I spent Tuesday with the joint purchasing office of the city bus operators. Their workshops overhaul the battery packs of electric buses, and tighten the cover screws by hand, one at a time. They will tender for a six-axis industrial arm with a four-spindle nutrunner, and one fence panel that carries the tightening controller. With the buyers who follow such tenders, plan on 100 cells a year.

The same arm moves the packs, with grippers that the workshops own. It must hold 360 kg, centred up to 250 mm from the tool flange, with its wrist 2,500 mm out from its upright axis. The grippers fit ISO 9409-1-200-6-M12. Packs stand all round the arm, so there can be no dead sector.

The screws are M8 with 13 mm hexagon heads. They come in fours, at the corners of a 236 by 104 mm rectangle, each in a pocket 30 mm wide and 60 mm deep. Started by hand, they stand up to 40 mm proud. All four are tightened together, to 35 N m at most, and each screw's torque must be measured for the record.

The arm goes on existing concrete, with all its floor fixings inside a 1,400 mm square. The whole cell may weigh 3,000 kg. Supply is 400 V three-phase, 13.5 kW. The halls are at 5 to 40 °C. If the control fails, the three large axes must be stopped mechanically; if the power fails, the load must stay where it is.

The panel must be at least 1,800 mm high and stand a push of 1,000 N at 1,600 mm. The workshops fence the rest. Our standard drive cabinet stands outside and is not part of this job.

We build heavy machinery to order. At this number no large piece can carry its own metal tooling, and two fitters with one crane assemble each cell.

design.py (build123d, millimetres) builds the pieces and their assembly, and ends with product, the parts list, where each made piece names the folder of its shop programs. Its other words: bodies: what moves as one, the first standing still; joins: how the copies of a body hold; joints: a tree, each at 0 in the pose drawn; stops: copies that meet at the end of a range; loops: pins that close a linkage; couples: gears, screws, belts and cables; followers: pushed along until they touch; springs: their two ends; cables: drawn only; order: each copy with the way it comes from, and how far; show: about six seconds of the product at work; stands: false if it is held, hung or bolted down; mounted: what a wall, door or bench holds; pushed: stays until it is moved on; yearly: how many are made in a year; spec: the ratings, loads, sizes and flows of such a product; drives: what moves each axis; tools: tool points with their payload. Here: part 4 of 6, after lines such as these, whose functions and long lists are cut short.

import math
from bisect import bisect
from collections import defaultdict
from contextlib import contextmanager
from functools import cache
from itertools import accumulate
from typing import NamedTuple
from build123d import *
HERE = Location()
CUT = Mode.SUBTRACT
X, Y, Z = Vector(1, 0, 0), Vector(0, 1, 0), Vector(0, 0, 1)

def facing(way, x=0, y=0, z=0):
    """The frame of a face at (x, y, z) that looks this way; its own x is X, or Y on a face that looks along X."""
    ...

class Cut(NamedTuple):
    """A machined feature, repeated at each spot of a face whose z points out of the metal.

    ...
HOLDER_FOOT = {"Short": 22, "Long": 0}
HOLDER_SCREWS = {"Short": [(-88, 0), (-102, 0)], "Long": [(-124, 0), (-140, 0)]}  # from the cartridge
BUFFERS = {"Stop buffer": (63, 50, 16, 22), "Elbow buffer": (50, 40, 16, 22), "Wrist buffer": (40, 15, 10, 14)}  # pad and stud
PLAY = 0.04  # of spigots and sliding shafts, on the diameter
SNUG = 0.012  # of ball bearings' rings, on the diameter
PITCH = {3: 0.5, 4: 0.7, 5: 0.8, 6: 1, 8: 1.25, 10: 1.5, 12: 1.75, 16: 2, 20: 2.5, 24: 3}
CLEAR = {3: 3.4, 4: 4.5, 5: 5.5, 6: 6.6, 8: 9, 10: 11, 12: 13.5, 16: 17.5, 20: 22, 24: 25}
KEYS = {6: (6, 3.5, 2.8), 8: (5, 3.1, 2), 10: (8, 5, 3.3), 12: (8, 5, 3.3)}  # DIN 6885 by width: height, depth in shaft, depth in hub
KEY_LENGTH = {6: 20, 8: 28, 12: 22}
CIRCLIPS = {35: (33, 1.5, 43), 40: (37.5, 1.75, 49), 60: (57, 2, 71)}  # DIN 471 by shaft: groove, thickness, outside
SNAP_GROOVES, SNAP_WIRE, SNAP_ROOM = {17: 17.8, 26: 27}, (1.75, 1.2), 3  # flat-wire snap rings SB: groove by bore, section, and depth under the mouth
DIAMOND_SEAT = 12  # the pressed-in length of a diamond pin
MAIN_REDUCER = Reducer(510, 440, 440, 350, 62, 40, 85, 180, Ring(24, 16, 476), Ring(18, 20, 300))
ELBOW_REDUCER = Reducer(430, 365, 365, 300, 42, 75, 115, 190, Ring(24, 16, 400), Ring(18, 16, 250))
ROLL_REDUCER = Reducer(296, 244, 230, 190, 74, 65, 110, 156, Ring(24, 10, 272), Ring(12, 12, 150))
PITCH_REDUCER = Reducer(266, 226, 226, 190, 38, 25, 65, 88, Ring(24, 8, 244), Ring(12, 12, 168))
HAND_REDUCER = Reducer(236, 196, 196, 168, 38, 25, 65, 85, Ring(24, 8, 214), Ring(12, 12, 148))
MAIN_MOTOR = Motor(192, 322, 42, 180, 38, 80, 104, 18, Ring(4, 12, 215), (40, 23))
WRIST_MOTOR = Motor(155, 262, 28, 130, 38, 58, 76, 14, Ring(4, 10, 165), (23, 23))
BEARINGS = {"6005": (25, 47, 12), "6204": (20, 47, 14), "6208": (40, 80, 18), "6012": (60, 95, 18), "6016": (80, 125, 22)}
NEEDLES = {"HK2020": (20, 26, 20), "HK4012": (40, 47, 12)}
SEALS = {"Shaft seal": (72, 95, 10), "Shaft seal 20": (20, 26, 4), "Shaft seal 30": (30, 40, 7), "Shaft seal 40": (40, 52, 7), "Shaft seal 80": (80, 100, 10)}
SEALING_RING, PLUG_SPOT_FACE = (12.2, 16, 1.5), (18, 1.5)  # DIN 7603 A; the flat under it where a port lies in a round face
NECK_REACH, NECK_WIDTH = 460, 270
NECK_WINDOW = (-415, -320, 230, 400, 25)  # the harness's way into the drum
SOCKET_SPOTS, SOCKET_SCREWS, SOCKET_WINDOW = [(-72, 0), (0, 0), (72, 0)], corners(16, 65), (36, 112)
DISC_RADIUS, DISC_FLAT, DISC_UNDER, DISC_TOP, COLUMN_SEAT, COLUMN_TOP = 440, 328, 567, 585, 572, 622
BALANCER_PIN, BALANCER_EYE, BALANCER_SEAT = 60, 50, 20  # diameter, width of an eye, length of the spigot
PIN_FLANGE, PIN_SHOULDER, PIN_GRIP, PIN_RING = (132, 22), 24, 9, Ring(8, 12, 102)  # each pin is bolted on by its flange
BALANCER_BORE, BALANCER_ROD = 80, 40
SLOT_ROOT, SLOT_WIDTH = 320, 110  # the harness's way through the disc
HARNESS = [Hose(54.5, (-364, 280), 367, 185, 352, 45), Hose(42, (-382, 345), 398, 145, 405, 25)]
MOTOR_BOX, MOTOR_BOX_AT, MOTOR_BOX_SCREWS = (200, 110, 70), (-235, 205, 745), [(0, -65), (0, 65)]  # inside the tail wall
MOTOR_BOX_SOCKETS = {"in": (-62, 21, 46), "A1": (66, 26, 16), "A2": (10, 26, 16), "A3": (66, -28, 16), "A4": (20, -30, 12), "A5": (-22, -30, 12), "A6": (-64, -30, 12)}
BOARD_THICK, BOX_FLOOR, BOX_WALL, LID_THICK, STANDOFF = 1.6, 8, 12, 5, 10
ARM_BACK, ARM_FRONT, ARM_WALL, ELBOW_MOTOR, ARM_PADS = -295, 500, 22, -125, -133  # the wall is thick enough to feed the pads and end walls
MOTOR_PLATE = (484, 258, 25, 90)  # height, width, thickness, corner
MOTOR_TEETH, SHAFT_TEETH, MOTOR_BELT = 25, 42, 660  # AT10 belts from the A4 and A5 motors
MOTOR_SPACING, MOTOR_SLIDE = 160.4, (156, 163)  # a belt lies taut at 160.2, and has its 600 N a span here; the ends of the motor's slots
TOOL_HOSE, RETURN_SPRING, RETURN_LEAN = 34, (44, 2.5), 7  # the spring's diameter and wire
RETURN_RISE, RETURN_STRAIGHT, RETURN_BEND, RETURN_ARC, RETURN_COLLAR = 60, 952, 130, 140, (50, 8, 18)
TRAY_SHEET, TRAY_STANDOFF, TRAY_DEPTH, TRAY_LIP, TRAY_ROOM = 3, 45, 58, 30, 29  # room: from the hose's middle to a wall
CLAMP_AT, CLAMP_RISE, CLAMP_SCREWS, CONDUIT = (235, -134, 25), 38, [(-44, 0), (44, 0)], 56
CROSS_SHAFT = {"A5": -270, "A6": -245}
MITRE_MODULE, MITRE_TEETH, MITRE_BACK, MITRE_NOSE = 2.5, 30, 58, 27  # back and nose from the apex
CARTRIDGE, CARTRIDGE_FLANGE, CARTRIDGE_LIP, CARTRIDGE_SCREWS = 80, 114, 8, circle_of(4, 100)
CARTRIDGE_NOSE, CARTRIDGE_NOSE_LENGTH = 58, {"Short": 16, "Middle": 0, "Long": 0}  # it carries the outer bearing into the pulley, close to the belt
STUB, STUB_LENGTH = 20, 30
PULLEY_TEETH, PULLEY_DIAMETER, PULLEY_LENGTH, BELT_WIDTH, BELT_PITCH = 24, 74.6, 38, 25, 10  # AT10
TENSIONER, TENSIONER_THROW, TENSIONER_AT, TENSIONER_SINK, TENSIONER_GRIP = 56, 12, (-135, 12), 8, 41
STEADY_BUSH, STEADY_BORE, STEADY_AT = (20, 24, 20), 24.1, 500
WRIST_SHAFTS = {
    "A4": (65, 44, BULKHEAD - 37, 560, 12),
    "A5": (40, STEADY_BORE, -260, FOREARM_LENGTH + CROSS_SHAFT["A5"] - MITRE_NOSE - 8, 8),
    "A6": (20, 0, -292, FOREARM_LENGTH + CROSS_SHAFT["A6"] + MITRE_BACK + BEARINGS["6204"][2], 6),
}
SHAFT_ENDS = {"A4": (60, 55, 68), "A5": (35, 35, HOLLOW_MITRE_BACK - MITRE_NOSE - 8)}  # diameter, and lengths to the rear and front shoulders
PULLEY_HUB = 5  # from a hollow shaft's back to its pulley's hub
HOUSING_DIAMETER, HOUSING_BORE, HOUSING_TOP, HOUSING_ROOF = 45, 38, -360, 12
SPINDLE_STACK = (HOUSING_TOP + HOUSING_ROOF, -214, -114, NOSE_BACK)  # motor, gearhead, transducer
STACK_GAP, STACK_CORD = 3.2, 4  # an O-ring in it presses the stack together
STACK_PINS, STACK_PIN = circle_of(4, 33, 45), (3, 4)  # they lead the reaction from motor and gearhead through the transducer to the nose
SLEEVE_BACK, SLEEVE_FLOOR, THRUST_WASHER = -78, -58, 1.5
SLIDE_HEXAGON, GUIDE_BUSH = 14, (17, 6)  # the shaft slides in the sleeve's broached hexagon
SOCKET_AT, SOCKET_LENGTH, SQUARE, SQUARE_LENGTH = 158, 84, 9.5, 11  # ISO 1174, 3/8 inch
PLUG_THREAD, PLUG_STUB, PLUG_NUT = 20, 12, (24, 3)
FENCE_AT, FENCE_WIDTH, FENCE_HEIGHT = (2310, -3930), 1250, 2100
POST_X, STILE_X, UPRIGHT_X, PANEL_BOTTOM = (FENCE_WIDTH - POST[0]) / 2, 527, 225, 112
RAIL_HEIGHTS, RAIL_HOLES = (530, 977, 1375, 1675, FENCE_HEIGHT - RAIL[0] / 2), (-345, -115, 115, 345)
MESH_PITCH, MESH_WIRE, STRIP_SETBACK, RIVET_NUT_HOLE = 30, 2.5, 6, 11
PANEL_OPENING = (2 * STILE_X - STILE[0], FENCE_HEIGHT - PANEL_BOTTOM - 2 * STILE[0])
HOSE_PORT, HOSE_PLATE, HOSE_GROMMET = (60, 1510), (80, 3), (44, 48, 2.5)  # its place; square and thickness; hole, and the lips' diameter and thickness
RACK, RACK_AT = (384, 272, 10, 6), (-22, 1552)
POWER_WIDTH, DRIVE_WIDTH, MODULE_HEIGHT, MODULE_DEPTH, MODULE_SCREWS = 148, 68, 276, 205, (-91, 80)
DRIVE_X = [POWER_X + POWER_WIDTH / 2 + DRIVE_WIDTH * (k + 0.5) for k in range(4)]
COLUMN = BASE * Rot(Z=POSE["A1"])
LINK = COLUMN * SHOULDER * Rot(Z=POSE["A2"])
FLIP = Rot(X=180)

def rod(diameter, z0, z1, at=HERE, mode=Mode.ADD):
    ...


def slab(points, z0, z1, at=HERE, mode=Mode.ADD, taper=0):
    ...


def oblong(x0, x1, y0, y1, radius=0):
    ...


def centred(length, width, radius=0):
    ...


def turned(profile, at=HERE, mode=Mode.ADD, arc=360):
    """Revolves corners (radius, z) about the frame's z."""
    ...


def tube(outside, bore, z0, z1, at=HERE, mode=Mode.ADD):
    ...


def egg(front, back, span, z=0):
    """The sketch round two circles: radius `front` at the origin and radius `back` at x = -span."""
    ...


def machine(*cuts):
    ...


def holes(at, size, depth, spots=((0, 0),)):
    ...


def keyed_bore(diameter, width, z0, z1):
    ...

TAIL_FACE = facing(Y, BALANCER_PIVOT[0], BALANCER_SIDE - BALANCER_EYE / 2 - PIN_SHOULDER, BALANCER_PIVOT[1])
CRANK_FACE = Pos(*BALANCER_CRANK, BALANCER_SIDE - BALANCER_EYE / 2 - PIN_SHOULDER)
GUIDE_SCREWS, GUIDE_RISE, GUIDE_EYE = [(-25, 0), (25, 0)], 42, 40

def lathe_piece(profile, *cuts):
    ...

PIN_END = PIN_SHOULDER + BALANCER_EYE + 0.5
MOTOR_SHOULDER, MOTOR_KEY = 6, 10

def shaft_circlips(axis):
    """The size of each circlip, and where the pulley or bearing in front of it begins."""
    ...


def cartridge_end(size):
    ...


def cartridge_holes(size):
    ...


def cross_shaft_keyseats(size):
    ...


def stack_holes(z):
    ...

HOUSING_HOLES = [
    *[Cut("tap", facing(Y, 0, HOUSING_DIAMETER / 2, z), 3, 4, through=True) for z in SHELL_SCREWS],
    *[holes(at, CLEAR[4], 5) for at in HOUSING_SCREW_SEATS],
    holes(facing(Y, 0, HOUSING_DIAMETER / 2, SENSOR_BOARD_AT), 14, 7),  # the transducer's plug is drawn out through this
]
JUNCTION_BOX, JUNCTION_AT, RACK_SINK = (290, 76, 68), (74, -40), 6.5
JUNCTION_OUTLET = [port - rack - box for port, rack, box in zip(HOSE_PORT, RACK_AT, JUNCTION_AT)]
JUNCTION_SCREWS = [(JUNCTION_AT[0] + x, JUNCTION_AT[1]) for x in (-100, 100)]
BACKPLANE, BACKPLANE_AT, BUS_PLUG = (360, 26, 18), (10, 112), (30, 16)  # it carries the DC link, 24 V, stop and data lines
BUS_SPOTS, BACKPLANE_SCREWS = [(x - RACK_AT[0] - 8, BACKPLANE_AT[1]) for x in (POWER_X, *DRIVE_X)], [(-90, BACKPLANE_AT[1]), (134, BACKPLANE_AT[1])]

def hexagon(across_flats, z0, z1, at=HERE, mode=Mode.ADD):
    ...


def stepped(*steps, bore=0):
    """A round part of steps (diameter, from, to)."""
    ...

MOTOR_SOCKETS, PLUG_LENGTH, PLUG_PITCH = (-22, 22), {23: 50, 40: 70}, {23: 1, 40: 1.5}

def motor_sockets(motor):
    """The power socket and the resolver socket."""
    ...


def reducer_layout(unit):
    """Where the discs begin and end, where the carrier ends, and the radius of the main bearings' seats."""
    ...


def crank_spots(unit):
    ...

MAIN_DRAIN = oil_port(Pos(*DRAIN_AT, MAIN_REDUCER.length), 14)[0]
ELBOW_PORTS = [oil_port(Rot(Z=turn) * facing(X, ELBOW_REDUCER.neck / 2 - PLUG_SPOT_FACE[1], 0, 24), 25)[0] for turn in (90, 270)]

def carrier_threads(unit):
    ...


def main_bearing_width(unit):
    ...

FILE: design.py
def make_belt_pulley():
    with BuildPart() as pulley:
        with BuildSketch(Plane.XY.offset(9.5)):
            Circle(PULLEY_DIAMETER / 2)
            with PolarLocations(PULLEY_DIAMETER / 2, PULLEY_TEETH):
                Rectangle(4.7, 5.5, mode=CUT)
        extrude(amount=PULLEY_LENGTH - 9.5)
        rod(31, 0, 8)
        rod(PULLEY_DIAMETER + 7, 8, 9.5)
        keyed_bore(STUB, 6, 0, PULLEY_LENGTH)
    return pulley.part


def make_recessed_pulley():
    """Its rim reaches back over the short cartridge's nose."""
    plain, nose = make_belt_pulley(), CARTRIDGE_NOSE_LENGTH["Short"]
    with BuildPart() as pulley:
        add(Pos(0, 0, -nose) * plain)
        rod(44, 0, STUB_LENGTH)
        rod(CARTRIDGE_NOSE + 3, -nose, 1, mode=CUT)
        rod(31, 0, 1)
        keyed_bore(STUB, 6, 0, STUB_LENGTH)
    return pulley.part


def pulley_diameter(teeth):
    return PULLEY_DIAMETER + (teeth - PULLEY_TEETH) * BELT_PITCH / math.pi


def toothed_rim(teeth, z):
    with BuildSketch(Plane.XY.offset(z)) as rim:
        Circle(pulley_diameter(teeth) / 2)
        with PolarLocations(pulley_diameter(teeth) / 2, teeth):
            Rectangle(4.7, 5.5, mode=CUT)
    extrude(rim.sketch, BELT_WIDTH + 2, dir=Z)


def motor_pulley(axis):
    rim = WRIST_SHAFTS[axis][2] - ARM_BACK + MOTOR_PLATE[2]
    with BuildPart() as pulley:
        toothed_rim(MOTOR_TEETH, rim)
        rod(66, MOTOR_SHOULDER, rim)
        keyed_bore(WRIST_MOTOR.shaft, MOTOR_KEY, MOTOR_SHOULDER, rim + BELT_WIDTH + 2)
    return pulley.part


def shaft_pulley(axis):
    bore, shoulder, _ = SHAFT_ENDS[axis]
    end = shoulder - BEARINGS["6012"][2] * (axis == "A4")
    with BuildPart() as pulley:
        toothed_rim(SHAFT_TEETH, 0)
        for z in (-1, BELT_WIDTH + 2):
            rod(pulley_diameter(SHAFT_TEETH) + 5, z, z + 1)
        rod(bore + 22, 0, end - 1)
        rod(bore + 10, 0, end)
        rod(bore + 22, -1, PULLEY_HUB, mode=CUT)
        keyed_bore(bore + SNUG + PLAY, WRIST_SHAFTS[axis][4], 0, end)
    return pulley.part


def make_motor_belt():  # without its teeth
    large, small = pulley_diameter(SHAFT_TEETH) / 2, pulley_diameter(MOTOR_TEETH) / 2
    with BuildPart() as belt:
        extrude(egg(large + 2, small + 2, MOTOR_SPACING, 1), BELT_WIDTH, dir=Z)
        extrude(egg(large + 0.02, small + 0.02, MOTOR_SPACING, 1), BELT_WIDTH, dir=Z, mode=CUT)
    return belt.part


def make_belt_tensioner():  # hub and roller are one piece, and only touch the belt
    lean = math.degrees(math.asin(((PULLEY_DIAMETER - TENSIONER) / 2 - TENSIONER_AT[1]) / TENSIONER_THROW))
    roller, top = Rot(Z=lean) * Pos(TENSIONER_THROW, 0, TENSIONER_SINK + CARTRIDGE_LIP + 9.5), BELT_WIDTH + 2
    with BuildPart() as tensioner:
        rod(30, 0, TENSIONER_GRIP)
        rod(TENSIONER, 0, top, roller)
        rod(TENSIONER + 7, top, top + 1.5, roller)
        rod(10.5, 0, TENSIONER_GRIP, mode=CUT)
        rod(18, TENSIONER_GRIP, 60, mode=CUT)
    return tensioner.part


def toothed_belt(axis):  # without its teeth
    span = -CROSS_SHAFT[axis]
    with BuildPart() as belt:
        with BuildSketch(Pos(-span / 2, 0, 10.5)):
            SlotCenterToCenter(span, PULLEY_DIAMETER + 4)
            SlotCenterToCenter(span, PULLEY_DIAMETER + 0.04, mode=CUT)
        extrude(amount=BELT_WIDTH)
    return belt.part


# Bought: counterbalance. The rear eye is at the origin and the rod points to +x

BALANCER_REAR, BALANCER_FRONT = ((at * Pos(0, 0, (PIN_SHOULDER + PIN_END) / 2)).position for at in (COLUMN * TAIL_FACE, LINK * CRANK_FACE))
BALANCER_SPAN = (BALANCER_FRONT - BALANCER_REAR).length
BALANCER = Plane(BALANCER_REAR, BALANCER_FRONT - BALANCER_REAR, Plane(LINK).z_dir).location
ACCUMULATOR_PORTS = [facing(-X, 440, y, 30) for y in (-157, 157)]
GAUGE_PORT, VALVE_PORT = facing(X, 500, -150, 30), facing(X, 500, 150, 30)


def make_balancer_cylinder():
    with BuildPart() as cylinder:
        rod(130, -BALANCER_EYE / 2, BALANCER_EYE / 2)
        slab(oblong(0, 90, -42, 42), -BALANCER_EYE / 2, BALANCER_EYE / 2)
        turned([(0, 80), (52, 80), (52, 500), (42, 500), (42, 560), (0, 560)], facing(X))
        slab(oblong(-190, 190, -54, 62, 30), 440, 500, facing(X))
        rod(BALANCER_PIN, -30, 30, mode=CUT)
        rod(BALANCER_BORE, 100, 485, facing(X), CUT)
        rod(BALANCER_ROD + 2 * PLAY, 485, 560, facing(X), CUT)
        rod(12, -165, 165, facing(Y, 472, 0, 30), CUT)  # oil gallery
        machine(*[holes(port, 24, 30) for port in ACCUMULATOR_PORTS], holes(GAUGE_PORT, 12, 25), holes(VALVE_PORT, 12, 25))
        rod(4, 30, 55, Pos(106, 0), CUT)  # breather
    return cylinder.part


def make_balancer_rod():
    with BuildPart() as piston:
        rod(BALANCER_BORE - 2 * PLAY, 115, 175, facing(X))
        rod(BALANCER_ROD, 175, BALANCER_SPAN - 40, facing(X))
        tube(100, BALANCER_PIN, -BALANCER_EYE / 2, BALANCER_EYE / 2, Pos(BALANCER_SPAN, 0))
    return piston.part


def make_accumulator():
    with BuildPart() as vessel:
        turned([(0, -20), (12, -20), (12, 0), (24, 0), (24, 22), (90, 30, 68), (90, 258, 82), (0, 262)])
        turned([(0, -20), (5, -20), (5, 42), (76, 48, 60), (76, 236, 68), (0, 240)], mode=CUT)
    return vessel.part


# Bought: electrical fittings


def make_conduit_clamp():
    with BuildPart() as clamp:
        slab(centred(104, 40, 6), 0, 10)
        slab(centred(56, 40), 10, 30)
        rod(CONDUIT + 13, -20, 20, facing(Y, z=CLAMP_RISE))
        rod(CONDUIT + 1, -21, 21, facing(Y, z=CLAMP_RISE), CUT)
        machine(holes(Pos(0, 0, 10), CLEAR[8], 10, CLAMP_SCREWS))
    return clamp.part


def hose_holder(eye, saddle=0, rise=GUIDE_RISE):
    """saddle: the diameter of the tube that its foot sits on."""
    with BuildPart() as holder:
        slab(centred(70, 26, 6), -2 * bool(saddle), 8)
        slab(centred(20, 26), 8, rise - 10)
        rod(eye + 12, -10, 10, facing(X, z=rise))
        rod(eye, -10, 10, facing(X, z=rise), CUT)
        if saddle:
            rod(saddle, -35, 35, facing(X, z=-saddle / 2), CUT)
        machine(holes(Pos(0, 0, 8), CLEAR[6], 10, GUIDE_SCREWS))
    return holder.part


def round_the_bight(turn):
    """The frame on the tool hose so far round its bight, from the end of the spring's straight stretch; z points along the hose, away from the guide."""
    return Pos(-RETURN_STRAIGHT, RETURN_BEND) * Rot(Z=-turn) * facing(-X, y=-RETURN_BEND)


def make_hose_spring():
    with BuildPart() as spring:
        with BuildSketch(round_the_bight(0)) as coil:
            Circle(RETURN_SPRING[0] / 2)
            Circle(RETURN_SPRING[0] / 2 - RETURN_SPRING[1], mode=CUT)
        extrude(coil.sketch, RETURN_STRAIGHT, dir=X)
        revolve(coil.sketch, Axis((-RETURN_STRAIGHT, RETURN_BEND, 0), -Z), RETURN_ARC)
    return spring.part


def make_motor_junction_box():
    length, width, height = MOTOR_BOX
    with BuildPart() as box:
        slab(centred(length, width, 6), 0, height)
        slab(centred(length - 8, width - 8, 2), 4, height - 4, mode=CUT)
        slab(centred(60, width + 40, 6), 0, 8)
        for x, y, d in MOTOR_BOX_SOCKETS.values():  # each socket and its plug are one piece with the box
            rod(d + 16, height, height + 40, Pos(x, y))
        machine(holes(Pos(0, 0, 8), CLEAR[6], 8, MOTOR_BOX_SCREWS))
    return box.part


def make_rack_backplane():
    with BuildPart() as backplane:
        slab(centred(*BACKPLANE[:2], 2), -BACKPLANE[2], 0, Pos(*BACKPLANE_AT))
        for spot in BUS_SPOTS:
            slab(centred(*BUS_PLUG, 4), 0, RACK[2] + 8, Pos(*spot))
        machine(holes(HERE, CLEAR[4], BACKPLANE[2], BACKPLANE_SCREWS))
    return backplane.part


def grommet(hole, bore, length):
    return stepped((hole + 0.5, -length, 0), (hole + 2, 0, 1.5), bore=bore)


def make_hose_grommet():
    (hole, lip, thick), wall = HOSE_GROMMET, HOSE_PLATE[1]
    return stepped((lip, -thick, 0), (hole + 0.5, 0, wall), (lip, wall, wall + thick), bore=TOOL_HOSE + 1)


def neck_pass(spot):
    """The frame in which a cable passes through the neck's wall."""
    return Plane((spot[0], NECK_WIDTH / 2 - 14, spot[1]), z_dir=(0.4, 1, -0.2)).location


def slot_pass(hose):
    """The frame in which a hose passes through the column's disc."""
    return Pos(-HARNESS[hose].slot, 0, (DISC_UNDER + DISC_TOP) / 2) * Rot(X=HARNESS[hose].lean)


def make_neck_grommet():
    x0, x1, z0, z1, radius = NECK_WINDOW
    with BuildPart() as block:
        slab(oblong(x0 - 1.5, x1 + 1.5, z0 - 1.5, z1 + 1.5, radius), -NECK_WIDTH / 2, 27 - NECK_WIDTH / 2, Rot(X=90))
        for hose in HARNESS:
            rod(hose.diameter, -35, 35, neck_pass(hose.neck), CUT)
    return block.part


def make_slot_grommet():
    with BuildPart() as block:
        slab(oblong(7 - DISC_RADIUS, -SLOT_ROOT, -SLOT_WIDTH / 2 - 1.5, SLOT_WIDTH / 2 + 1.5, 35), DISC_UNDER - 2, DISC_TOP + 3)
        for k, hose in enumerate(HARNESS):
            bore = hose.diameter / 2  # it flares towards the hose's bend
            turned([(0, -50), (bore + 4, -50), (bore, -15), (bore, 50), (0, 50)], slot_pass(k), CUT)
    return block.part


RING_TERMINAL_BARE_HOLE = 8.4  # hole in the palm
RING_TERMINAL_BARE_B = 13  # palm width
RING_TERMINAL_BARE_T = 2.0  # palm thickness
RING_TERMINAL_BARE_L = 30  # length overall
RING_TERMINAL_BARE_TUBE = 7.5  # tube diameter
RING_TERMINAL_BARE_INNER = 5.5  # tube bore
RING_TERMINAL_BARE_BARREL = 11  # tube length for the crimp


def make_ring_terminal_bare_lug():
    end = RING_TERMINAL_BARE_L - RING_TERMINAL_BARE_B / 2
    with BuildPart() as lug:
        with BuildSketch():
            Circle(RING_TERMINAL_BARE_B / 2)
            with Locations((RING_TERMINAL_BARE_B / 4, 0)):
                Rectangle(RING_TERMINAL_BARE_B / 2 + 0.2, RING_TERMINAL_BARE_B)
            Circle(RING_TERMINAL_BARE_HOLE / 2, mode=Mode.SUBTRACT)
        extrude(amount=RING_TERMINAL_BARE_T)
        with BuildSketch(Plane.YZ.offset(RING_TERMINAL_BARE_B / 2)):  # the flat palm opens into the tube
            with Locations((0, RING_TERMINAL_BARE_T / 2)):
                RectangleRounded(RING_TERMINAL_BARE_B, RING_TERMINAL_BARE_T, 0.2 * RING_TERMINAL_BARE_T)
        with BuildSketch(Plane.YZ.offset(end - RING_TERMINAL_BARE_BARREL)):
            with Locations((0, RING_TERMINAL_BARE_TUBE / 2)):
                RectangleRounded(RING_TERMINAL_BARE_TUBE, RING_TERMINAL_BARE_TUBE, RING_TERMINAL_BARE_TUBE / 2 - 0.02)  # as good as round
        loft()
        with BuildSketch(Plane.YZ.offset(end - RING_TERMINAL_BARE_BARREL)):
            with Locations((0, RING_TERMINAL_BARE_TUBE / 2)):
                Circle(RING_TERMINAL_BARE_TUBE / 2)
        extrude(amount=RING_TERMINAL_BARE_BARREL)
        with BuildSketch(Plane.YZ.offset(end)):
            with Locations((0, RING_TERMINAL_BARE_TUBE / 2)):
                Circle(RING_TERMINAL_BARE_INNER / 2)
        extrude(amount=-RING_TERMINAL_BARE_BARREL, mode=Mode.SUBTRACT)
        with Locations((end - RING_TERMINAL_BARE_BARREL + 1.3, 0, RING_TERMINAL_BARE_TUBE)):
            Cylinder(0.8, RING_TERMINAL_BARE_TUBE, mode=Mode.SUBTRACT)  # to see that the wire is home
    return lug.part


LUG_THICK, LUG_END = RING_TERMINAL_BARE_T, (0, RING_TERMINAL_BARE_L - RING_TERMINAL_BARE_B / 2, RING_TERMINAL_BARE_TUBE / 2)


def make_cable_gland():
    with BuildPart() as gland:
        rod(16, -9, 0)
        hexagon(20, 0, 18)
        rod(17, 18, 23)
        rod(10.2, -9, 23, mode=CUT)
    return gland.part


def make_base_socket():
    with BuildPart() as socket:
        slab(centred(44, 142, 4), 0, 5)
        slab(centred(38, 116, 4), 5, 28)
        slab(centred(SOCKET_WINDOW[0] - 2, SOCKET_WINDOW[1] - 2, 3), -18, 0)
        machine(holes(Pos(0, 0, 5), CLEAR[4], 5, SOCKET_SCREWS))
    return socket.part


def make_base_plug():
    with BuildPart() as plug:
        slab(centred(44, 121, 6), 14, 88)
        slab(centred(38, 116, 4), 14, 28, mode=CUT)
        hexagon(40, 60, 90, facing(Y, z=58))
        for side in (-1, 1):  # the locking levers
            slab(oblong(-25, 25, side * 48, side * 68, 4), 29, 41)
    return plug.part


def stack_pins(z):
    for x, y in STACK_PINS:
        rod(STACK_PIN[0], z, z + STACK_PIN[1], Pos(x, y))


def make_spindle_motor_stator():
    back, front = SPINDLE_STACK[:2]
    with BuildPart() as stator:
        rod(HOUSING_BORE - 0.3, back + STACK_GAP, front)
        rod(23, back + 30, front - 12, mode=CUT)
        rod(8.06, back + 12, front, mode=CUT)
        stack_pins(front)
    return stator.part


def make_spindle_o_ring():
    return Torus((HOUSING_BORE - STACK_CORD) / 2, STACK_CORD / 2)


def make_spindle_motor_rotor():
    back, front = SPINDLE_STACK[:2]
    return stepped((8, back + 14, back + 30.1), (22, back + 30.1, front - 12.1), (8, front - 12.1, front + 16))


def make_spindle_gearbox_case():
    back, front = SPINDLE_STACK[1:3]
    with BuildPart() as case:
        tube(HOUSING_BORE - 0.3, 20.06, back, front)
        rod(32, back + 6, front - 20, mode=CUT)
        machine(stack_holes(back))
        stack_pins(front)
    return case.part


def make_spindle_sun_gear():
    return stepped((13, SPINDLE_STACK[1] + 2, SPINDLE_STACK[1] + 22), bore=7.98)


def make_spindle_gearbox_carrier():
    back, front = SPINDLE_STACK[1:3]
    with BuildPart() as carrier:
        rod(31, back + 6.1, front - 20.1)
        rod(20, front - 21, SLEEVE_BACK - 1)
        hexagon(SLIDE_HEXAGON, SLEEVE_BACK - 1, SLEEVE_FLOOR)
        rod(14, back, back + 24, mode=CUT)
    return carrier.part


def make_torque_transducer():
    back, front = SPINDLE_STACK[2:]
    outside = (HOUSING_BORE - 0.3) / 2
    waist = [(outside, back), (outside, back + 14), (14, back + 18), (14, front - 22), (outside, front - 18), (outside, front)]
    with BuildPart() as transducer:
        turned([(10.5, back), *waist, (10.5, front)])
        machine(stack_holes(back))
        stack_pins(front)
    return transducer.part


def make_socket():
    with BuildPart() as socket:
        collar = [(0, 0), (9, 0), (11.5, 3), (11.5, 12), (10.5, 13), (11.5, 14), (11.5, 32), (10, 36), (11.5, 40)]
        turned([*collar, (11.5, SOCKET_LENGTH - 2), (10, SOCKET_LENGTH), (0, SOCKET_LENGTH)])
        slab(centred(SQUARE + 0.1, SQUARE + 0.1), 0, SQUARE_LENGTH + 1, mode=CUT)
        hexagon(13.2, SOCKET_LENGTH - 30, SOCKET_LENGTH, mode=CUT)
        rod(3, -12, 12, facing(X, z=SQUARE_LENGTH / 2), CUT)
    return socket.part


def make_spindle_plug():  # the socket and its plug are one piece
    with BuildPart() as plug:
        turned([(0, 0), (16, 0), (16, 45), (15, 47), (15, 85), (13, 90), (12, 145), (0, 145)])
        rod(PLUG_THREAD, -PLUG_STUB, 0)
        for z in (22, 66):  # seams of the coupling sleeve
            tube(34, 28, z, z + 1.5, mode=CUT)
    return plug.part


def make_plug_lock_nut():
    with BuildPart() as nut:
        hexagon(PLUG_NUT[0], 0, PLUG_NUT[1])
        rod(PLUG_THREAD, 0, PLUG_NUT[1], mode=CUT)
    return nut.part


def module_shell(width):
    slab(centred(width - 1, MODULE_HEIGHT, 3), 0, 140)
    slab(centred(width - 9, MODULE_HEIGHT - 8), 14, 136, mode=CUT)
    for z in range(30, 130, 16):  # vents above and below
        slab(centred(width - 20, MODULE_HEIGHT + 2), z, z + 3, mode=CUT)
    machine(holes(FLIP, 6, 12, [(0, -y) for y in MODULE_SCREWS]))
    slab(centred(BUS_PLUG[0] + 0.4, BUS_PLUG[1] + 0.4, 4), 0, 8, Pos(-8, BACKPLANE_AT[1]), CUT)


SIGNAL_SOCKETS = [facing(-Y, x, -MODULE_HEIGHT / 2, 103) for x in (30, 50)]  # stop circuit and fieldbus


def make_power_module():
    half, top = POWER_WIDTH / 2 - 0.5, MODULE_HEIGHT / 2
    with BuildPart() as module:
        module_shell(POWER_WIDTH)
        slab(centred(2 * half, MODULE_HEIGHT, 3), 140, MODULE_DEPTH - 6)
        slab(oblong(8 - half, half - 4, 8, top - 2, 3), 140, MODULE_DEPTH)
        slab(oblong(8 - half, half - 4, 24 - top, 5, 3), 140, MODULE_DEPTH - 3)
        slab(oblong(8 - half, half, -top, 18 - top, 3), 140, MODULE_DEPTH + 4)
        slab(oblong(4 - half, 30, 14, 86, 5), 140, MODULE_DEPTH + 6)
        slab(oblong(16 - half, 20, 24, 76, 3), MODULE_DEPTH - 12, MODULE_DEPTH + 6, mode=CUT)
        for x in (-34, -18, -2):  # the breaker's three poles
            slab(oblong(x - 6, x + 6, 42, 60), MODULE_DEPTH - 13, MODULE_DEPTH + 2)
        for x in (40, 49, 58):  # lamps
            rod(5, 140, MODULE_DEPTH + 1.5, Pos(x, 76))
        hexagon(30, 0, 7, facing(-Y, 6, -top, 72))  # the mains cable's gland
        for socket in SIGNAL_SOCKETS:
            rod(15, 0, 8, socket)
        rod(15, MODULE_DEPTH - 6, MODULE_DEPTH + 4, Pos(42, 10 - top), CUT)
    return module.part


DRIVE_SOCKET = facing(-Y, 0, 8, 172)


def make_drive_module():
    half, top = DRIVE_WIDTH / 2 - 0.5, MODULE_HEIGHT / 2
    with BuildPart() as module:
        module_shell(DRIVE_WIDTH)
        slab([(-half, -140), (half, -140), (half - 2, 12 - MODULE_DEPTH), (24, -MODULE_DEPTH), (-24, -MODULE_DEPTH), (2 - half, 12 - MODULE_DEPTH)], 8, top, facing(Y))
        rod(28, 0, 12, DRIVE_SOCKET)
        for side in (-1, 1):
            slab([(-top + 12, 139), (-top + 12, 196), (-top + 22, 196), (-42, 150), (-42, 139)], side * 22, side * 30, facing(X))
            for z in range(20, 130, 22):  # cooling ribs
                slab(oblong(side * (half - 2), side * (half + 1), 8 - top, top - 8), z, z + 10, mode=CUT)
        slab(oblong(-9, 9, 92, 122, 2), MODULE_DEPTH - 2, MODULE_DEPTH, mode=CUT)
    return module.part


def make_drive_module_handle():
    with BuildPart() as handle:
        slab(oblong(-23, 23, 10, MODULE_HEIGHT / 2 - 3, 2), MODULE_DEPTH, MODULE_DEPTH + 3)
        slab(oblong(-16, 16, 8, MODULE_HEIGHT / 2 - 6), MODULE_DEPTH, MODULE_DEPTH + 3, mode=CUT)
    return handle.part


def make_drive_module_display():
    with BuildPart() as display:
        slab(oblong(-4, 4, 96, 118, 1), MODULE_DEPTH - 2, MODULE_DEPTH)
    return display.part


def make_module_lamp():
    return stepped((18, MODULE_DEPTH, MODULE_DEPTH + 2))


def make_module_board():
    with BuildPart() as board:
        slab(oblong(-26, -24, -125, 125), 14, 130)
        slab(oblong(-24, 22, -60, 60), 14, 40)
        for y in (-95, 95):
            rod(35, -24, 20, facing(X, 0, y, 85))
    return board.part


def make_drive_plug_nut():
    return stepped((36, 2, 22), bore=28)


def make_drive_plug():
    return lathe_piece([(0, 12), (14, 12), (14, 22), (15.5, 22), (15, 60), (8, 120), (0, 120)])


def make_junction_box():
    with BuildPart() as box:
        slab(centred(*JUNCTION_BOX[:2], 5), -JUNCTION_BOX[2], 0)
        slab(centred(170, JUNCTION_BOX[1] - 8), 4 - JUNCTION_BOX[2], 0, mode=CUT)
        machine(holes(HERE, 6, 12, [(x - JUNCTION_AT[0], 0) for x, _ in JUNCTION_SCREWS]))
        for x in DRIVE_X:  # glands
            hexagon(22, 0, 20, facing(-Y, x - RACK_AT[0] - JUNCTION_AT[0], -JUNCTION_BOX[1] / 2, -54))
        hexagon(44, 0, 11, facing(-Z, *JUNCTION_OUTLET, -JUNCTION_BOX[2]))
    return box.part


MESH_MIDDLE = (FENCE_HEIGHT + PANEL_BOTTOM) / 2

def make_wire_mesh():
    width, height = (size / 2 - 2 for size in PANEL_OPENING)
    lift = (RAIL_HEIGHTS[2] + MESH_PITCH / 2 - MESH_MIDDLE) % MESH_PITCH
    across, up = int(width // MESH_PITCH), int(height // MESH_PITCH)
    uprights = [8 - width, *[k * MESH_PITCH for k in range(1 - across, across)], width - 8]
    wires = [(2 * height, Plane((x, MESH_WIRE / 2, -height))) for x in uprights]
    wires += [(2 * width, Plane((-width, 1.5 * MESH_WIRE, lift + k * MESH_PITCH), z_dir=X)) for k in range(-up, up)]
    gap = 2 * MESH_PITCH - MESH_WIRE
    opening = Solid.make_box(gap, 4 * MESH_WIRE, gap, Plane((HOSE_PORT[0] - gap / 2, -MESH_WIRE, HOSE_PORT[1] - MESH_MIDDLE - gap / 2)))
    wires = [Solid.make_cylinder(MESH_WIRE / 2, *wire) for wire in wires]
    return Part([length for wire in wires for length in wire.cut(opening).solids()])


# The parts list

PIECES = {}
IRON, CAST_ALLOY, ALLOY, PROFILE_ALLOY, SHEET_ALLOY = "ductile iron", "aluminium A356", "aluminium 6061-T6", "aluminium 6063-T6", "aluminium 5052-H32"
MILD, TOUGH = "mild steel S235", "alloy steel 42CrMo4"
GREY, BLACK, DARK, FENCE_GREY = "#b4b8c6 paint", "#17171b paint", "#45474f paint", "#a4a9bb paint"


def made(material, finish, *names):
    for name in names:
        PIECES[name] = {"folder": name.lower().replace(" ", "_"), "material": material, "finish": finish}


def bought(what, parts, material="steel", finish="steel", **more):
    """One bought article; parts gives the grams of each of its pieces."""
    for name, grams in parts.items():
        PIECES[name] = {"bought": what, "material": material, "finish": finish, "grams": round(grams), **more}


def threads(name, *cuts, male=False):
    for cut in (c for c in cuts if c.kind == "tap"):
        for mouth, end in zip(cut.places(), cut.places(-cut.depth)):
            thread = {"male": male, "d": cut.size, "pitch": cut.pitch or PITCH[cut.size], "from": mouth.position, "to": end.position}
            PIECES[name].setdefault("threads", []).append(thread)


made(IRON, GREY, "Base frame", "Rotating column", "Link arm", "Wrist fork", "Swing housing")
made(CAST_ALLOY, "#24242b paint", "Forearm")
made(CAST_ALLOY, GREY, "Wrist cover")
made(MILD, DARK, "Floor plate", "Link pad", "Slot cover")
made("structural steel S355", DARK, "Foot bush")
made(MILD, BLACK, "Cable drum", "Drum band", "Drum hatch")
made(MILD, FENCE_GREY, "Fence post", "Post heel", "Post shoe", "Post gusset", "Post brace")
made(MILD, FENCE_GREY, "Panel stile", "Panel bar", "Long mesh strip", "Short mesh strip", "Hose plate")
made(PROFILE_ALLOY, FENCE_GREY, "Fence rail", "Fence upright")
made(PROFILE_ALLOY, GREY, "Terminal box")
made(PROFILE_ALLOY, "aluminium", "Frame bar", "Frame upright", "Frame cross bar")
made(SHEET_ALLOY, GREY, "Connector plate", "Resolver box lid")
made(ALLOY, GREY, "Resolver box")
made("aluminium 7075-T6", GREY, "Fork cheek")
made(ALLOY, BLACK, "Motor plate", "Stem flange", "Spindle housing", "Cap floor")
made(SHEET_ALLOY, BLACK, "Hose tray")
made(MILD, "blackened steel", "Nut plate")
made(ALLOY, "aluminium", "Tool adapter", "Stem", "Stem foot", "Spindle plate", "Spindle end ring", "Rack plate", "Seal plate")
made("steel C45", GREY, "Wrist ring")
made("steel C45", "blackened steel", "Short cartridge", "Middle cartridge", "Long cartridge", "Retaining plate", "Spindle nose", "Drag block")
made("steel C45", "blackened steel", "Short gauge holder", "Long gauge holder")
made(TOUGH, "blackened steel", "Tool flange", "Balancer pin", "Drag pin")
made("case-hardening steel 16MnCr5", "blackened steel", "Drive sleeve")
made(TOUGH, "steel", "Outer shaft", "Middle shaft", "Inner shaft")
made(TOUGH, "steel", "Short cross shaft", "Middle cross shaft", "Long cross shaft")
made(TOUGH, "chrome", "Sliding shaft")
made("spring steel", "steel", "Spindle spring")
made("PC-ABS", "#e01b22 plastic", "Spindle cover")
made("PC-ABS", "#1b1c21 plastic", "Spindle cap")
made(MILD, "#1b1c21 paint", "Cable hood", "Hood cheek")
made("FR4", "green plastic", "Resolver board", "Transducer board")
threads("Spindle housing", *HOUSING_HOLES)

REDUCERS = {"Main": MAIN_REDUCER, "Elbow": ELBOW_REDUCER, "Roll": ROLL_REDUCER, "Pitch": PITCH_REDUCER, "Hand": HAND_REDUCER}
REDUCER_PARTS = ("reducer case", "reducer carrier", "reducer disc", "reducer crank", "reducer main bearing", "reducer seal", "input gear")
REDUCER_DATA = {  # rating, and the grams of each part
    "Main": ("257 to 1, 12000 N m, tilting moment 60000 N m", (57300, 64200, 31500, 1620, 3700, 190, 4200)),
    "Elbow": ("250 to 1, 8700 N m, tilting moment 20000 N m", (35900, 50600, 23700, 1370, 2370, 130, 2070)),
    "Roll": ("hollow, 121 to 1, 2300 N m, tilting moment 8800 N m", (19000, 12900, 6000, 210, 790, 60, 600)),
    "Pitch": ("141 to 1, 2250 N m, tilting moment 5400 N m", (8900, 9000, 2850, 330, 400, 55, 620)),
    "Hand": ("141 to 1, 1600 N m, tilting moment 4000 N m", (7100, 6600, 2000, 240, 240, 42, 600)),
}
for size, (rating, grams) in REDUCER_DATA.items():
    unit = f"cycloidal reducer with angular-contact main bearings, oil filled, {rating}"
    bought(unit, {f"{size} {part}": mass for part, mass in zip(REDUCER_PARTS, grams)})
    PIECES[f"{size} reducer case"]["finish"] = GREY if size in ("Roll", "Pitch", "Hand") else BLACK
    PIECES[f"{size} reducer seal"].update(material="rubber FKM", finish="black rubber")

MOTORS = {"Main": MAIN_MOTOR, "Wrist": WRIST_MOTOR}
MOTOR_DATA = {"Main": ("8 kW, 48 N m, 130 N m peak", 80, 48), "Wrist": ("hollow shaft end, 3.3 kW, 16 N m, 45 N m peak", 22, 22)}  # rating, brake, kg
for size, (rating, brake, kg) in MOTOR_DATA.items():
    shares = {"housing": 250 * kg, "stator": 330 * kg, "rotor": 295 * kg, "brake": 100 * kg, "bearing": 330, "resolver": 220}
    unit = f"AC servo motor 400 V, {rating}, 4800 rpm, with resolver and 24 V spring brake {brake} N m"
    bought(unit, {f"{size} motor {part}": grams for part, grams in shares.items()})
    PIECES[f"{size} motor housing"].update(material="aluminium", finish=BLACK)
    PIECES[f"{size} motor stator"]["finish"] = "copper"

BEARING_KINDS = {"6208": "open ball bearing 6208 NR with snap ring", "6012": "sealed ball bearing 6012 C3", "6016": "sealed ball bearing 6016"}
for name, (bore, outside, width) in BEARINGS.items():
    grams = 0.0042 * width * (outside**2 - bore**2)
    what = f"BEARING {name}" if bore < 30 else f"{BEARING_KINDS[name]}, {bore} x {outside} x {width}"
    bought(what, {f"Bearing {name} inner ring": 0.35 * grams, f"Bearing {name} outer ring": 0.65 * grams})
for name, (bore, outside, width) in NEEDLES.items():
    bought(f"drawn cup needle bearing {name}, {bore} x {outside} x {width}", {f"Needle bearing {name}": bore})
for width, length in KEY_LENGTH.items():
    bought(f"parallel key DIN 6885 A {width} x {KEYS[width][0]} x {length}", {f"Key {width}": width})
for d, (_, thick, _) in CIRCLIPS.items():
    bought(f"circlip DIN 471 {d} x {thick}", {f"Circlip {d}": d * thick / 10}, "spring steel", "blackened steel", flexible=True)
for bore in SNAP_GROOVES:
    bought(f"flat-wire snap ring SB {bore} for a bore", {f"Snap ring {bore}": 1}, "spring steel", "blackened steel", flexible=True)
for name, (shaft, bore, width) in SEALS.items():
    bought(f"radial shaft seal {shaft} x {bore} x {width}", {name: shaft * width / 20}, "rubber FKM", "black rubber")
for name, (pad, height, stud, _) in BUFFERS.items():  # pad and stud are one piece
    bought(f"polyurethane buffer {pad} x {height} on a steel plate, stud M{stud}", {name: pad * height / 10}, finish="black rubber")
PIECES["Wrist buffer"]["finish"] = "#b4b8c6 plastic"
for axis, name in (("A4", "Roll"), ("A5", "Pitch")):
    bought(f"timing pulley AT10, {MOTOR_TEETH} teeth, 25 mm belt, long hub for {axis}, bore 38, keyway", {f"{name} motor pulley": 2300 if axis == "A4" else 1650})
    bought(f"timing pulley AT10, {SHAFT_TEETH} teeth, 25 mm belt, two flanges, bore {SHAFT_ENDS[axis][0]}, keyway", {f"{name} shaft pulley": 830 if axis == "A4" else 960}, "aluminium", "aluminium")
bought(f"timing belt AT10, {BELT_WIDTH} wide, endless, {MOTOR_BELT} long, steel cords", {"Motor belt": 115}, "TPU", "black rubber", flexible=True)
for axis, name in (("A5", "Pitch belt"), ("A6", "Hand belt")):
    what = f"timing belt AT10, {BELT_WIDTH} wide, endless, {10 * PULLEY_TEETH - 2 * CROSS_SHAFT[axis]} long"
    bought(what, {name: 110}, "TPU", "black rubber", flexible=True)
for name, what in {"Foot bolt": "ISO4017 M24x55", "Tray screw": "ISO7380 M6x12", "Board screw": "TAPPING 2.9x9.5"}.items():
    PIECES[name] = {"bought": what}
for d in (6, 16, 24):
    PIECES[f"Washer M{d}"] = {"bought": f"ISO7089 M{d}"}

bought("timing pulley AT10, 24 teeth, 25 mm belt, one flange, bore 20, keyway", {"Belt pulley": 900})
bought("timing pulley AT10, 24 teeth, 25 mm belt, one flange, recess 61 x 9, outer hub, bore 20, keyway", {"Recessed pulley": 790})
bought("eccentric tension roller 56 x 27 with one flange, on ball bearings", {"Belt tensioner": 380})
bought("sintered bronze bush ISO 2795 {} x {} x {}".format(*STEADY_BUSH), {"Steady bush": 19}, "sintered bronze", "brass")
bought("hardened and ground bevel gear, 1 to 1, module 2.5, 30 teeth, bore 20, keyway", {"Bevel gear": 620})
bought("hardened and ground bevel gear, 1 to 1, module 2.5, 30 teeth, bore 35, keyway", {"Hollow bevel gear": 540})
bought("resin anchor M16 with nut and filling washer", {"Floor anchor": 125}, finish="zinc steel")
bought("hydropneumatic counterbalance cylinder 80/40 x 325, 330 bar, filled to 160 bar, eyes with bearings", {"Balancer cylinder": 33000, "Balancer rod": 9500}, finish=BLACK)
PIECES["Balancer rod"]["finish"] = "chrome"
bought("diaphragm accumulator 2.8 l, nitrogen at 150 bar, rated 330 bar, M24x1.5", {"Accumulator": 11000}, finish=BLACK)
bought("pressure gauge 400 bar, back entry M12x1.5", {"Pressure gauge": 150})
bought("filling valve with burst disc, M12x1.5", {"Filling valve": 90})
bought("conduit clamp NW 52 with foot", {"Conduit clamp": 100}, "PA6", "black plastic")
bought("hexagon standoff M8 x 60, male and female", {"Clamp standoff": 90})
bought("hexagon standoff M3 x 10, male and female", {"Board standoff": 2}, "brass", "brass")
bought("hexagon standoff M6 x 45, male and female", {"Tray standoff": 50})
bought("polyurethane buffer pad 95 Shore A, cut to 55 x 20 x 90", {"Drag pad": 120}, "TPU", "black rubber")
bought("aluminium foam crash absorber, crushes at 26 MPa, cut to an arc 50 x 211 x 90", {"Crash pad": 760}, "aluminium", "aluminium")
bought("zeroing gauge cartridge M10 with sprung pin and cap", {"Zeroing cartridge": 28})
bought("magnetic screw plug DIN 908 M12x1.5", {"Oil plug": 12})
bought("magnetic drain plug M12x1.5 with long head", {"Drain plug": 130})
bought("copper sealing ring DIN 7603 A 12 x 16 x 1.5", {"Sealing ring": 1}, "copper", "copper")
bought("push-in plug for a hole of 9 mm", {"Hole plug": 1}, "rubber NBR", "#b4b8c6 plastic")
bought("large washer ISO 7093 6.4 x 18 x 1.6", {"Bearing washer": 3})
bought("sintered bronze thrust washer 20 x 26 x 1.5", {"Thrust washer": 2}, "sintered bronze", "brass")
bought("sintered bronze bush 13 x 17 x 6", {"Guide bush": 4}, "sintered bronze", "brass")
bought("flattened locating pin 20 x 40 with collar", {"Flattened pin": 83})
bought("diamond locating pin 10 x 24", {"Diamond pin 10x24": 12})
bought("diamond locating pin 8 x 20", {"Diamond pin 8x20": 7})
bought("blind rivet nut M8, countersunk head, sheet 3-5, steel", {"Rivet nut": 5}, finish="zinc steel")
bought("rubber-coated sealing cap 44", {"Sealing cap": 20}, "rubber NBR", "#9a9eac plastic")  # without its steel insert
bought("cable gland M16x1.5", {"Cable gland": 8}, "PA6", "black plastic")
bought("heavy-duty connector set 24 B, socket and plug with locking levers and gland, keyed; modular inserts to 1000 V 70 A", {"Base socket": 330, "Base plug": 480}, "aluminium", DARK)
bought("circular connector plug M23 with cord grip, keyed, 630 V 30 A", {"Motor plug M23": 110})
bought("circular connector plug M40 with cord grip, keyed, 630 V 70 A", {"Motor plug M40": 380})
bought("motor junction box with one inlet that grips six cables, and six keyed plugs with cord grips, 630 V 70 A", {"Motor junction box": 2600}, "aluminium", DARK)
bought("bare ring terminal 16 mm2, M8", {"Ring terminal bare lug": 5}, "copper, tinned", "tin")
bought("cable guide 40 with foot", {"Cable guide": 50}, "PA6", "black plastic")
bought("hose clamp NW 29 with saddle foot", {"Hose clamp": 50}, "PA6", "black plastic")
bought("return spring set for hose NW 29: coil spring 2.5 x 44, 55 coils, 1500 free, and two collars", {"Hose spring": 290, "Hose collar": 40}, finish="blackened steel")
bought("spring abutment and guide 40 with tall foot", {"Spring guide": 130}, "aluminium", BLACK)
for name, wall in (("Grommet 14", 12), ("Lead grommet", 3)):
    bought(f"split rubber grommet for a hole of 14 mm in a wall of {wall}", {name: 2}, "rubber EPDM", "black rubber")
for name, size, grams in (("Neck grommet", "95 x 170", 390), ("Slot grommet", "113 x 113", 195)):
    bought(f"split grommet {size} that grips two hoses, NW 48 and NW 36", {name: grams}, "rubber EPDM", "black rubber")
bought("rubber grommet for a hose NW 29, for a hole of 44 mm in a wall of 3", {"Hose grommet": 10}, "rubber EPDM", "black rubber")
bought("brushless servo motor 38 mm, 300 V, 0.6 N m, 1.5 N m peak, 25000 rpm, with resolver", {"Spindle motor stator": 620, "Spindle motor rotor": 260})
bought("planetary gearbox 38 mm, two stages, 36 to 1, 50 N m", {"Spindle gearbox case": 260, "Spindle gearbox carrier": 330, "Spindle sun gear": 13})
bought("strain-gauge reaction torque transducer 50 N m", {"Torque transducer": 290})
bought("long hexagon socket 13 mm, 3/8 inch drive", {"Socket": 190}, finish="chrome")
bought("tool connector with plug, keyed, 300 V 12 A, for a panel, M20x1.5", {"Spindle plug": 170}, "PA6", "#2a2b31 plastic")
bought("lock nut M20x1.5, 24 across flats", {"Plug lock nut": 5}, "brass", "brass")
bought("O-ring 30 x 4", {"Spindle O ring": 1}, "rubber NBR", "black rubber")
bought("rubber protector ring 82", {"Stem collar": 30}, "rubber NBR", "black rubber")
bought("welded wire mesh 30 x 30 x 2.5, cut to size", {"Wire mesh": 4600}, finish="#c9ccd8 paint")
bought("ribbed tube plug 50 x 40", {"Post plug": 12}, "PP", "#a4a9bb plastic")
bought("ribbed tube plug 40 x 40", {"Stile plug": 10}, "PP", "#a4a9bb plastic")
bought("slot nut M6 for slot 8", {"Slot nut": 9})
bought("corner bracket for 40 mm profile", {"Corner bracket": 35}, "aluminium", "aluminium")
bought("aluminium spacer 18 x 6.6 x 40", {"Frame spacer": 24}, "aluminium", "aluminium")
bought("tightening controller power and safety module, 380 to 480 V, with breaker and Category 3 PL e stop", {"Power module": 4200, "Power module board": 750}, "aluminium", "#26272e paint")
bought("tightening controller drive module, 300 V 12 A", {"Drive module": 1500, "Drive module board": 700}, "aluminium", "#26272e paint")
bought(PIECES["Drive module"]["bought"], {"Drive module handle": 6}, "ABS", "#e8532c plastic")
bought(PIECES["Drive module"]["bought"], {"Drive module lamp": 1, "Drive module display": 1}, "PC", "white plastic")
bought(PIECES["Power module"]["bought"], {"Power module lamp": 1}, "PC", "white plastic")
bought("tool cable plug M28, keyed, 300 V 12 A", {"Drive plug": 110, "Drive plug nut": 22}, "PA6", "#2a2b31 plastic")
PIECES["Drive plug nut"].update(material="aluminium", finish="aluminium")
bought("junction box for four tool cables, with four cable glands and a hose gland NW 29", {"Junction box": 900}, "aluminium", "#26272e paint")
bought("tightening controller backplane for five modules: DC link 40 A, 24 V, stop circuit and data", {"Rack backplane": 380}, "PA6", "black plastic")

threads("Main reducer case", MAIN_DRAIN)
threads("Elbow reducer case", *ELBOW_PORTS)
for size in ("Main", "Elbow", "Pitch", "Hand"):
    threads(f"{size} reducer carrier", *carrier_threads(REDUCERS[size]))
for size, motor in MOTORS.items():
    threads(f"{size} motor housing", *[Cut("tap", at * Pos(0, 0, 14), d, 14, pitch=PLUG_PITCH[d]) for d, at in zip(motor.plugs, motor_sockets(motor))], male=True)
for d, pitch in PLUG_PITCH.items():
    threads(f"Motor plug M{d}", Cut("tap", Pos(0, 0, 14), d, 12, pitch=pitch))
threads("Balancer cylinder", *[Cut("tap", at, 24, 22, pitch=1.5) for at in ACCUMULATOR_PORTS])
threads("Balancer cylinder", *[Cut("tap", at, 12, 16, pitch=1.5) for at in (GAUGE_PORT, VALVE_PORT)])
for name, d, length in (("Accumulator", 24, 20), ("Pressure gauge", 12, 12), ("Filling valve", 12, 12), ("Oil plug", 12, 12), ("Drain plug", 12, 12), ("Cable gland", 16, 9)):
    threads(name, Cut("tap", HERE, d, length, pitch=1.5), male=True)
for name, d, length in (("Clamp standoff", 8, 60), ("Tray standoff", 6, TRAY_STANDOFF), ("Board standoff", 3, STANDOFF)):
    threads(name, Cut("tap", HERE, d, 2 * d), male=True)
    threads(name, Cut("tap", Pos(0, 0, length), d, 2.3 * d))
for name, (*_, stud, length) in BUFFERS.items():
    threads(name, Cut("tap", HERE, stud, length), male=True)
threads("Zeroing cartridge", Cut("tap", HERE, 10, 9), male=True)
threads("Spindle plug", Cut("tap", HERE, PLUG_THREAD, PLUG_STUB, pitch=1.5), male=True)
threads("Plug lock nut", Cut("tap", FLIP, PLUG_THREAD, PLUG_NUT[1], pitch=1.5))
threads("Slot nut", Cut("tap", Pos(0, 0, 7.5), 6, 7.5))
threads("Rivet nut", Cut("tap", Pos(0, 0, -7), 8, 9))
for name in ("Power module", "Drive module"):
    threads(name, Cut("tap", FLIP, 6, 12, [(0, -y) for y in MODULE_SCREWS]))
threads("Drive module", Cut("tap", DRIVE_SOCKET * Pos(0, 0, 12), 28, 12, pitch=1), male=True)
threads("Drive plug nut", Cut("tap", Pos(0, 0, 12), 28, 10, pitch=1))
threads("Junction box", Cut("tap", HERE, 6, 12, [(x - JUNCTION_AT[0], 0) for x, _ in JUNCTION_SCREWS]))


# Assembly: every copy's place and body, in the order of fitting.
# Covers, lids, cartridges, motors and reducers are bedded in flange sealant; all gears run in oil, belts dry, and sliding parts in grease

PLACES, BODIES, JOINS, JOINTS, COUPLES, DRIVES, STOPS, SPRINGS = defaultdict(list), defaultdict(list), [], [], [], [], [], []
BENCHES = [[]]


def toward(at, way=Z):
    return (at * Pos(way)).position - at.position


def copy_of(piece, link, at):
    PLACES[piece].append(at)
    BODIES[link].append(f"{piece}-{len(PLACES[piece])}")
    return BODIES[link][-1]


def step(copies, at, way=Z, travel=100):
    BENCHES[-1].append({"put": copies, "from": toward(at, way), "travel": travel} if BENCHES[-1] else {"put": copies})


def put(piece, link, *places, way=Z, travel=100, join=None):
    """Fits copies from the side `way` of the first place; join is (copy, how)."""
    copies = [copy_of(piece, link, at) for at in places]
    step(copies, places[0], way, travel)
    JOINS.extend([copy, *join] for copy in copies if join)
    return copies[0]


@contextmanager
def bench(name, at, way=Z, travel=300, **more):
    """What is fitted inside is built aside, and then brought in as one."""
    BENCHES.append([])
    yield
    steps = BENCHES.pop()
    BENCHES[-1].extend([{"group": name, "steps": steps}, {"put": [f"@{name}"], "from": toward(at, way), "travel": travel, **more}])


def screws(d, length, link, at, spots=((0, 0),), clear=10, lock=False):
    """lock: pre-coated with thread lock, where the arm shakes a short screw."""
    name = f"Screw M{d}x{length}" + (", thread lock" if lock else "")
    PIECES[name] = {"bought": f"ISO4762 M{d}x{length}", "finish": "zinc steel"}
    put(name, link, *[at * Pos(x, y) for x, y in spots], travel=length + clear)
    return BENCHES[-1][-1]["put"]


def dowels(d, length, link, *places, **more):
    PIECES[f"Dowel {d}x{length}"] = {"bought": f"ISO2338 {d}x{length}"}
    return put(f"Dowel {d}x{length}", link, *places, travel=length + 10, **more)


def key_in(seat, link, at, reach=0):
    """reach: how far the key first comes along the shaft, into a housing."""
    key = put(f"Key {seat.size[1]}", link, at * seat.at * Pos(0, 0, -seat.depth), travel=12)
    if reach:
        BENCHES[-1][-1] = {"put": [key], "path": [toward(at * seat.at) * 12, toward(at) * -reach]}


def ball_bearing(name, at, shaft, housing, way=Z, travel=60):
    """shaft and housing are (body, copy, join)."""
    rings = [copy_of(f"Bearing {name} {ring} ring", side[0], at) for ring, side in (("inner", shaft), ("outer", housing))]
    step(rings, at, way, travel)
    JOINS.extend([ring, *side[1:]] for ring, side in zip(rings, (shaft, housing)))


def fit_circlips(axis, link, *sizes):
    for d, z in shaft_circlips(axis):
        if d in sizes:
            put(f"Circlip {d}", link, SHAFT_AT[axis] * Pos(0, 0, z), way=Z if z > PULLEY_HUB else -Z, travel=70)


def locate(link, face, host, round_pin, diamond):
    """A dowel and a diamond pin, pressed into a face."""
    (size, spot, depth), ((d, length), (x, y)) = round_pin, diamond
    dowels(*size, link, face * Pos(*spot, -depth), join=(host, "press"))
    turn = math.degrees(math.atan2(y - spot[1], x - spot[0]))
    put(f"Diamond pin {d}x{length}", link, face * Pos(x, y, -DIAMOND_SEAT) * Rot(Z=turn), travel=length + 10, join=(host, "press"))


def fit_gauge(link, at, holder=None):
    if holder:
        put(f"{holder} gauge holder", link, at, travel=30)
        screws(6, 40 if HOLDER_FOOT[holder] else 20, link, at, HOLDER_SCREWS[holder], lock=True)
    put("Zeroing cartridge", link, at, travel=45)


def fit_plug(link, at, plug="Oil plug"):
    put("Sealing ring", link, at)
    put(plug, link, at * Pos(0, 0, SEALING_RING[2]))


def joint(name, on, moves, at, way=Z, kind="hinge", **more):
    JOINTS.append({"name": name, "type": kind, "on": on, "moves": moves, "at": at.position, "axis": toward(at, way), **more})


def couple(follows, drive, *between, **more):
    COUPLES.append({"follows": follows, "drive": drive, "between": between, **more})


def fit_reducer(size, case_link, case_at, link, at, way=-Z, with_it=()):
    unit, name = REDUCERS[size], f"{size} reducer"
    first, last, _, _ = reducer_layout(unit)
    parts = [copy_of(f"{name} case", case_link, case_at), copy_of(f"{name} carrier", link, at)]
    parts += [copy_of(f"{name} main bearing", case_link, case_at * Pos(0, 0, z)) for z in (first - main_bearing_width(unit), last)]
    parts += [copy_of(f"{name} seal", case_link, case_at * Pos(0, 0, 6))]
    parts += [copy_of(f"{name} disc", link, at * Pos(0, 0, z + 0.75)) for z in (first, (first + last) / 2)]
    parts += [copy_of(f"{name} crank", link, at * Pos(x, y)) for x, y in crank_spots(unit)]
    step([*parts, *with_it], at, way, unit.length + 60)
    return parts[:2]


MOTOR_AT = {}
# The A5 rotor has one hinge, and turns with both A5 and A4; that sum is two hinges here, split at its front bearing
ROLL_SHARE = "A5 rotor with A4"
RATINGS = {"A1": (9700, 26000, 100), "A2": (9700, 26000, 90), "A3": (8700, 21700, 90), "A4": (2300, 5700, 120), "A5": (2250, 5600, 110), "A6": (1600, 4000, 160)}


def fit_motor(axis, size, link, at, gear=None):
    """A motor with its gear pressed on, its screws and its plugs."""
    motor, name, rotor = MOTORS[size], f"{size} motor", f"{axis} rotor"
    MOTOR_AT[axis] = at
    with bench(f"{axis} motor", at, -Z, 260):
        parts = [copy_of(f"{name} rotor", rotor, at), *[copy_of(f"{name} {part}", link, at) for part in ("stator", "housing", "brake")]]
        parts += [copy_of(f"{name} bearing", on, at * Pos(0, 0, z)) for on, z in ((ROLL_SHARE if axis == "A5" else link, -19.9), (link, 2 - motor.length))]
        parts += [copy_of(f"{name} resolver", link, at * Pos(0, 0, 8 - motor.length - motor.cap))]
        step(parts, at)
        gear = gear and put(gear, rotor, at, join=(parts[0], "press"))
    screws(motor.screws.thread, 40 if size == "Main" else 35, link, at * facing(-Z, z=-motor.foot), motor.screws.spots, lock=True)
    for d, socket in zip(motor.plugs, motor_sockets(motor)):
        put(f"Motor plug M{d}", link, at * socket, travel=30)
    DRIVES.append({"joint": axis, "by": [parts[1], parts[0]], **dict(zip(("rated", "peak", "speed"), RATINGS[axis])), "brake": True})
    return gear


def meshing(driver, at):
    """The frame `at`, turned about its z so that a bevel gear there is in mesh with the one in the frame `driver`."""
    a, b = Plane(driver), Plane(at)
    contact = math.atan2(b.z_dir.dot(a.y_dir), b.z_dir.dot(a.x_dir)) + math.atan2(a.z_dir.dot(b.y_dir), a.z_dir.dot(b.x_dir))
    return at * Rot(Z=math.degrees(contact) + 180 / MITRE_TEETH)


def fit_cartridge(name, size, link, at, shaft_at, inner, outer, measured_from=None):
    """A cross shaft in two bearings, with a gear at its inner end and a pulley or gear at its outer."""
    end, width = cartridge_end(size), BEARINGS["6005"][2]
    with bench(name, at, Z, end + 140):
        sleeve = put(f"{size} cartridge", link, at)
        if "pulley" in outer:  # it keeps the oil from the belt
            put("Shaft seal 30", link, at * facing(-Z, z=width + 9.5), travel=40, join=(sleeve, "press"))
        shaft = put(f"{size} cross shaft", name, shaft_at, travel=end + 40)
        for z, way in ((0, -Z), (end - width, Z)):
            ball_bearing("6005", at * Pos(0, 0, z), (name, shaft, "press"), (link, sleeve, "press"), way)
        for seat in cross_shaft_keyseats(size):
            key_in(seat, name, shaft_at)
        place, way = (shaft_at * Pos(0, 0, -MITRE_BACK), -Z) if inner == "Bevel gear" else (shaft_at * FLIP, Z)
        ends = {inner: (place, way), outer: (shaft_at * Pos(0, 0, end), Z)}
        # Each is pressed on with the shaft's other end on an anvil, so a gear with a blind bore comes last
        fitted = {piece: put(piece, name, ends[piece][0], way=ends[piece][1], travel=50, join=(shaft, "press")) for piece in sorted(ends, key=lambda piece: "input" in piece)}
    screws(6, 20, link, at * cartridge_holes(size).at, CARTRIDGE_SCREWS, lock=True)
    joint(name, measured_from or link, name, at)
    return fitted[inner], fitted[outer]
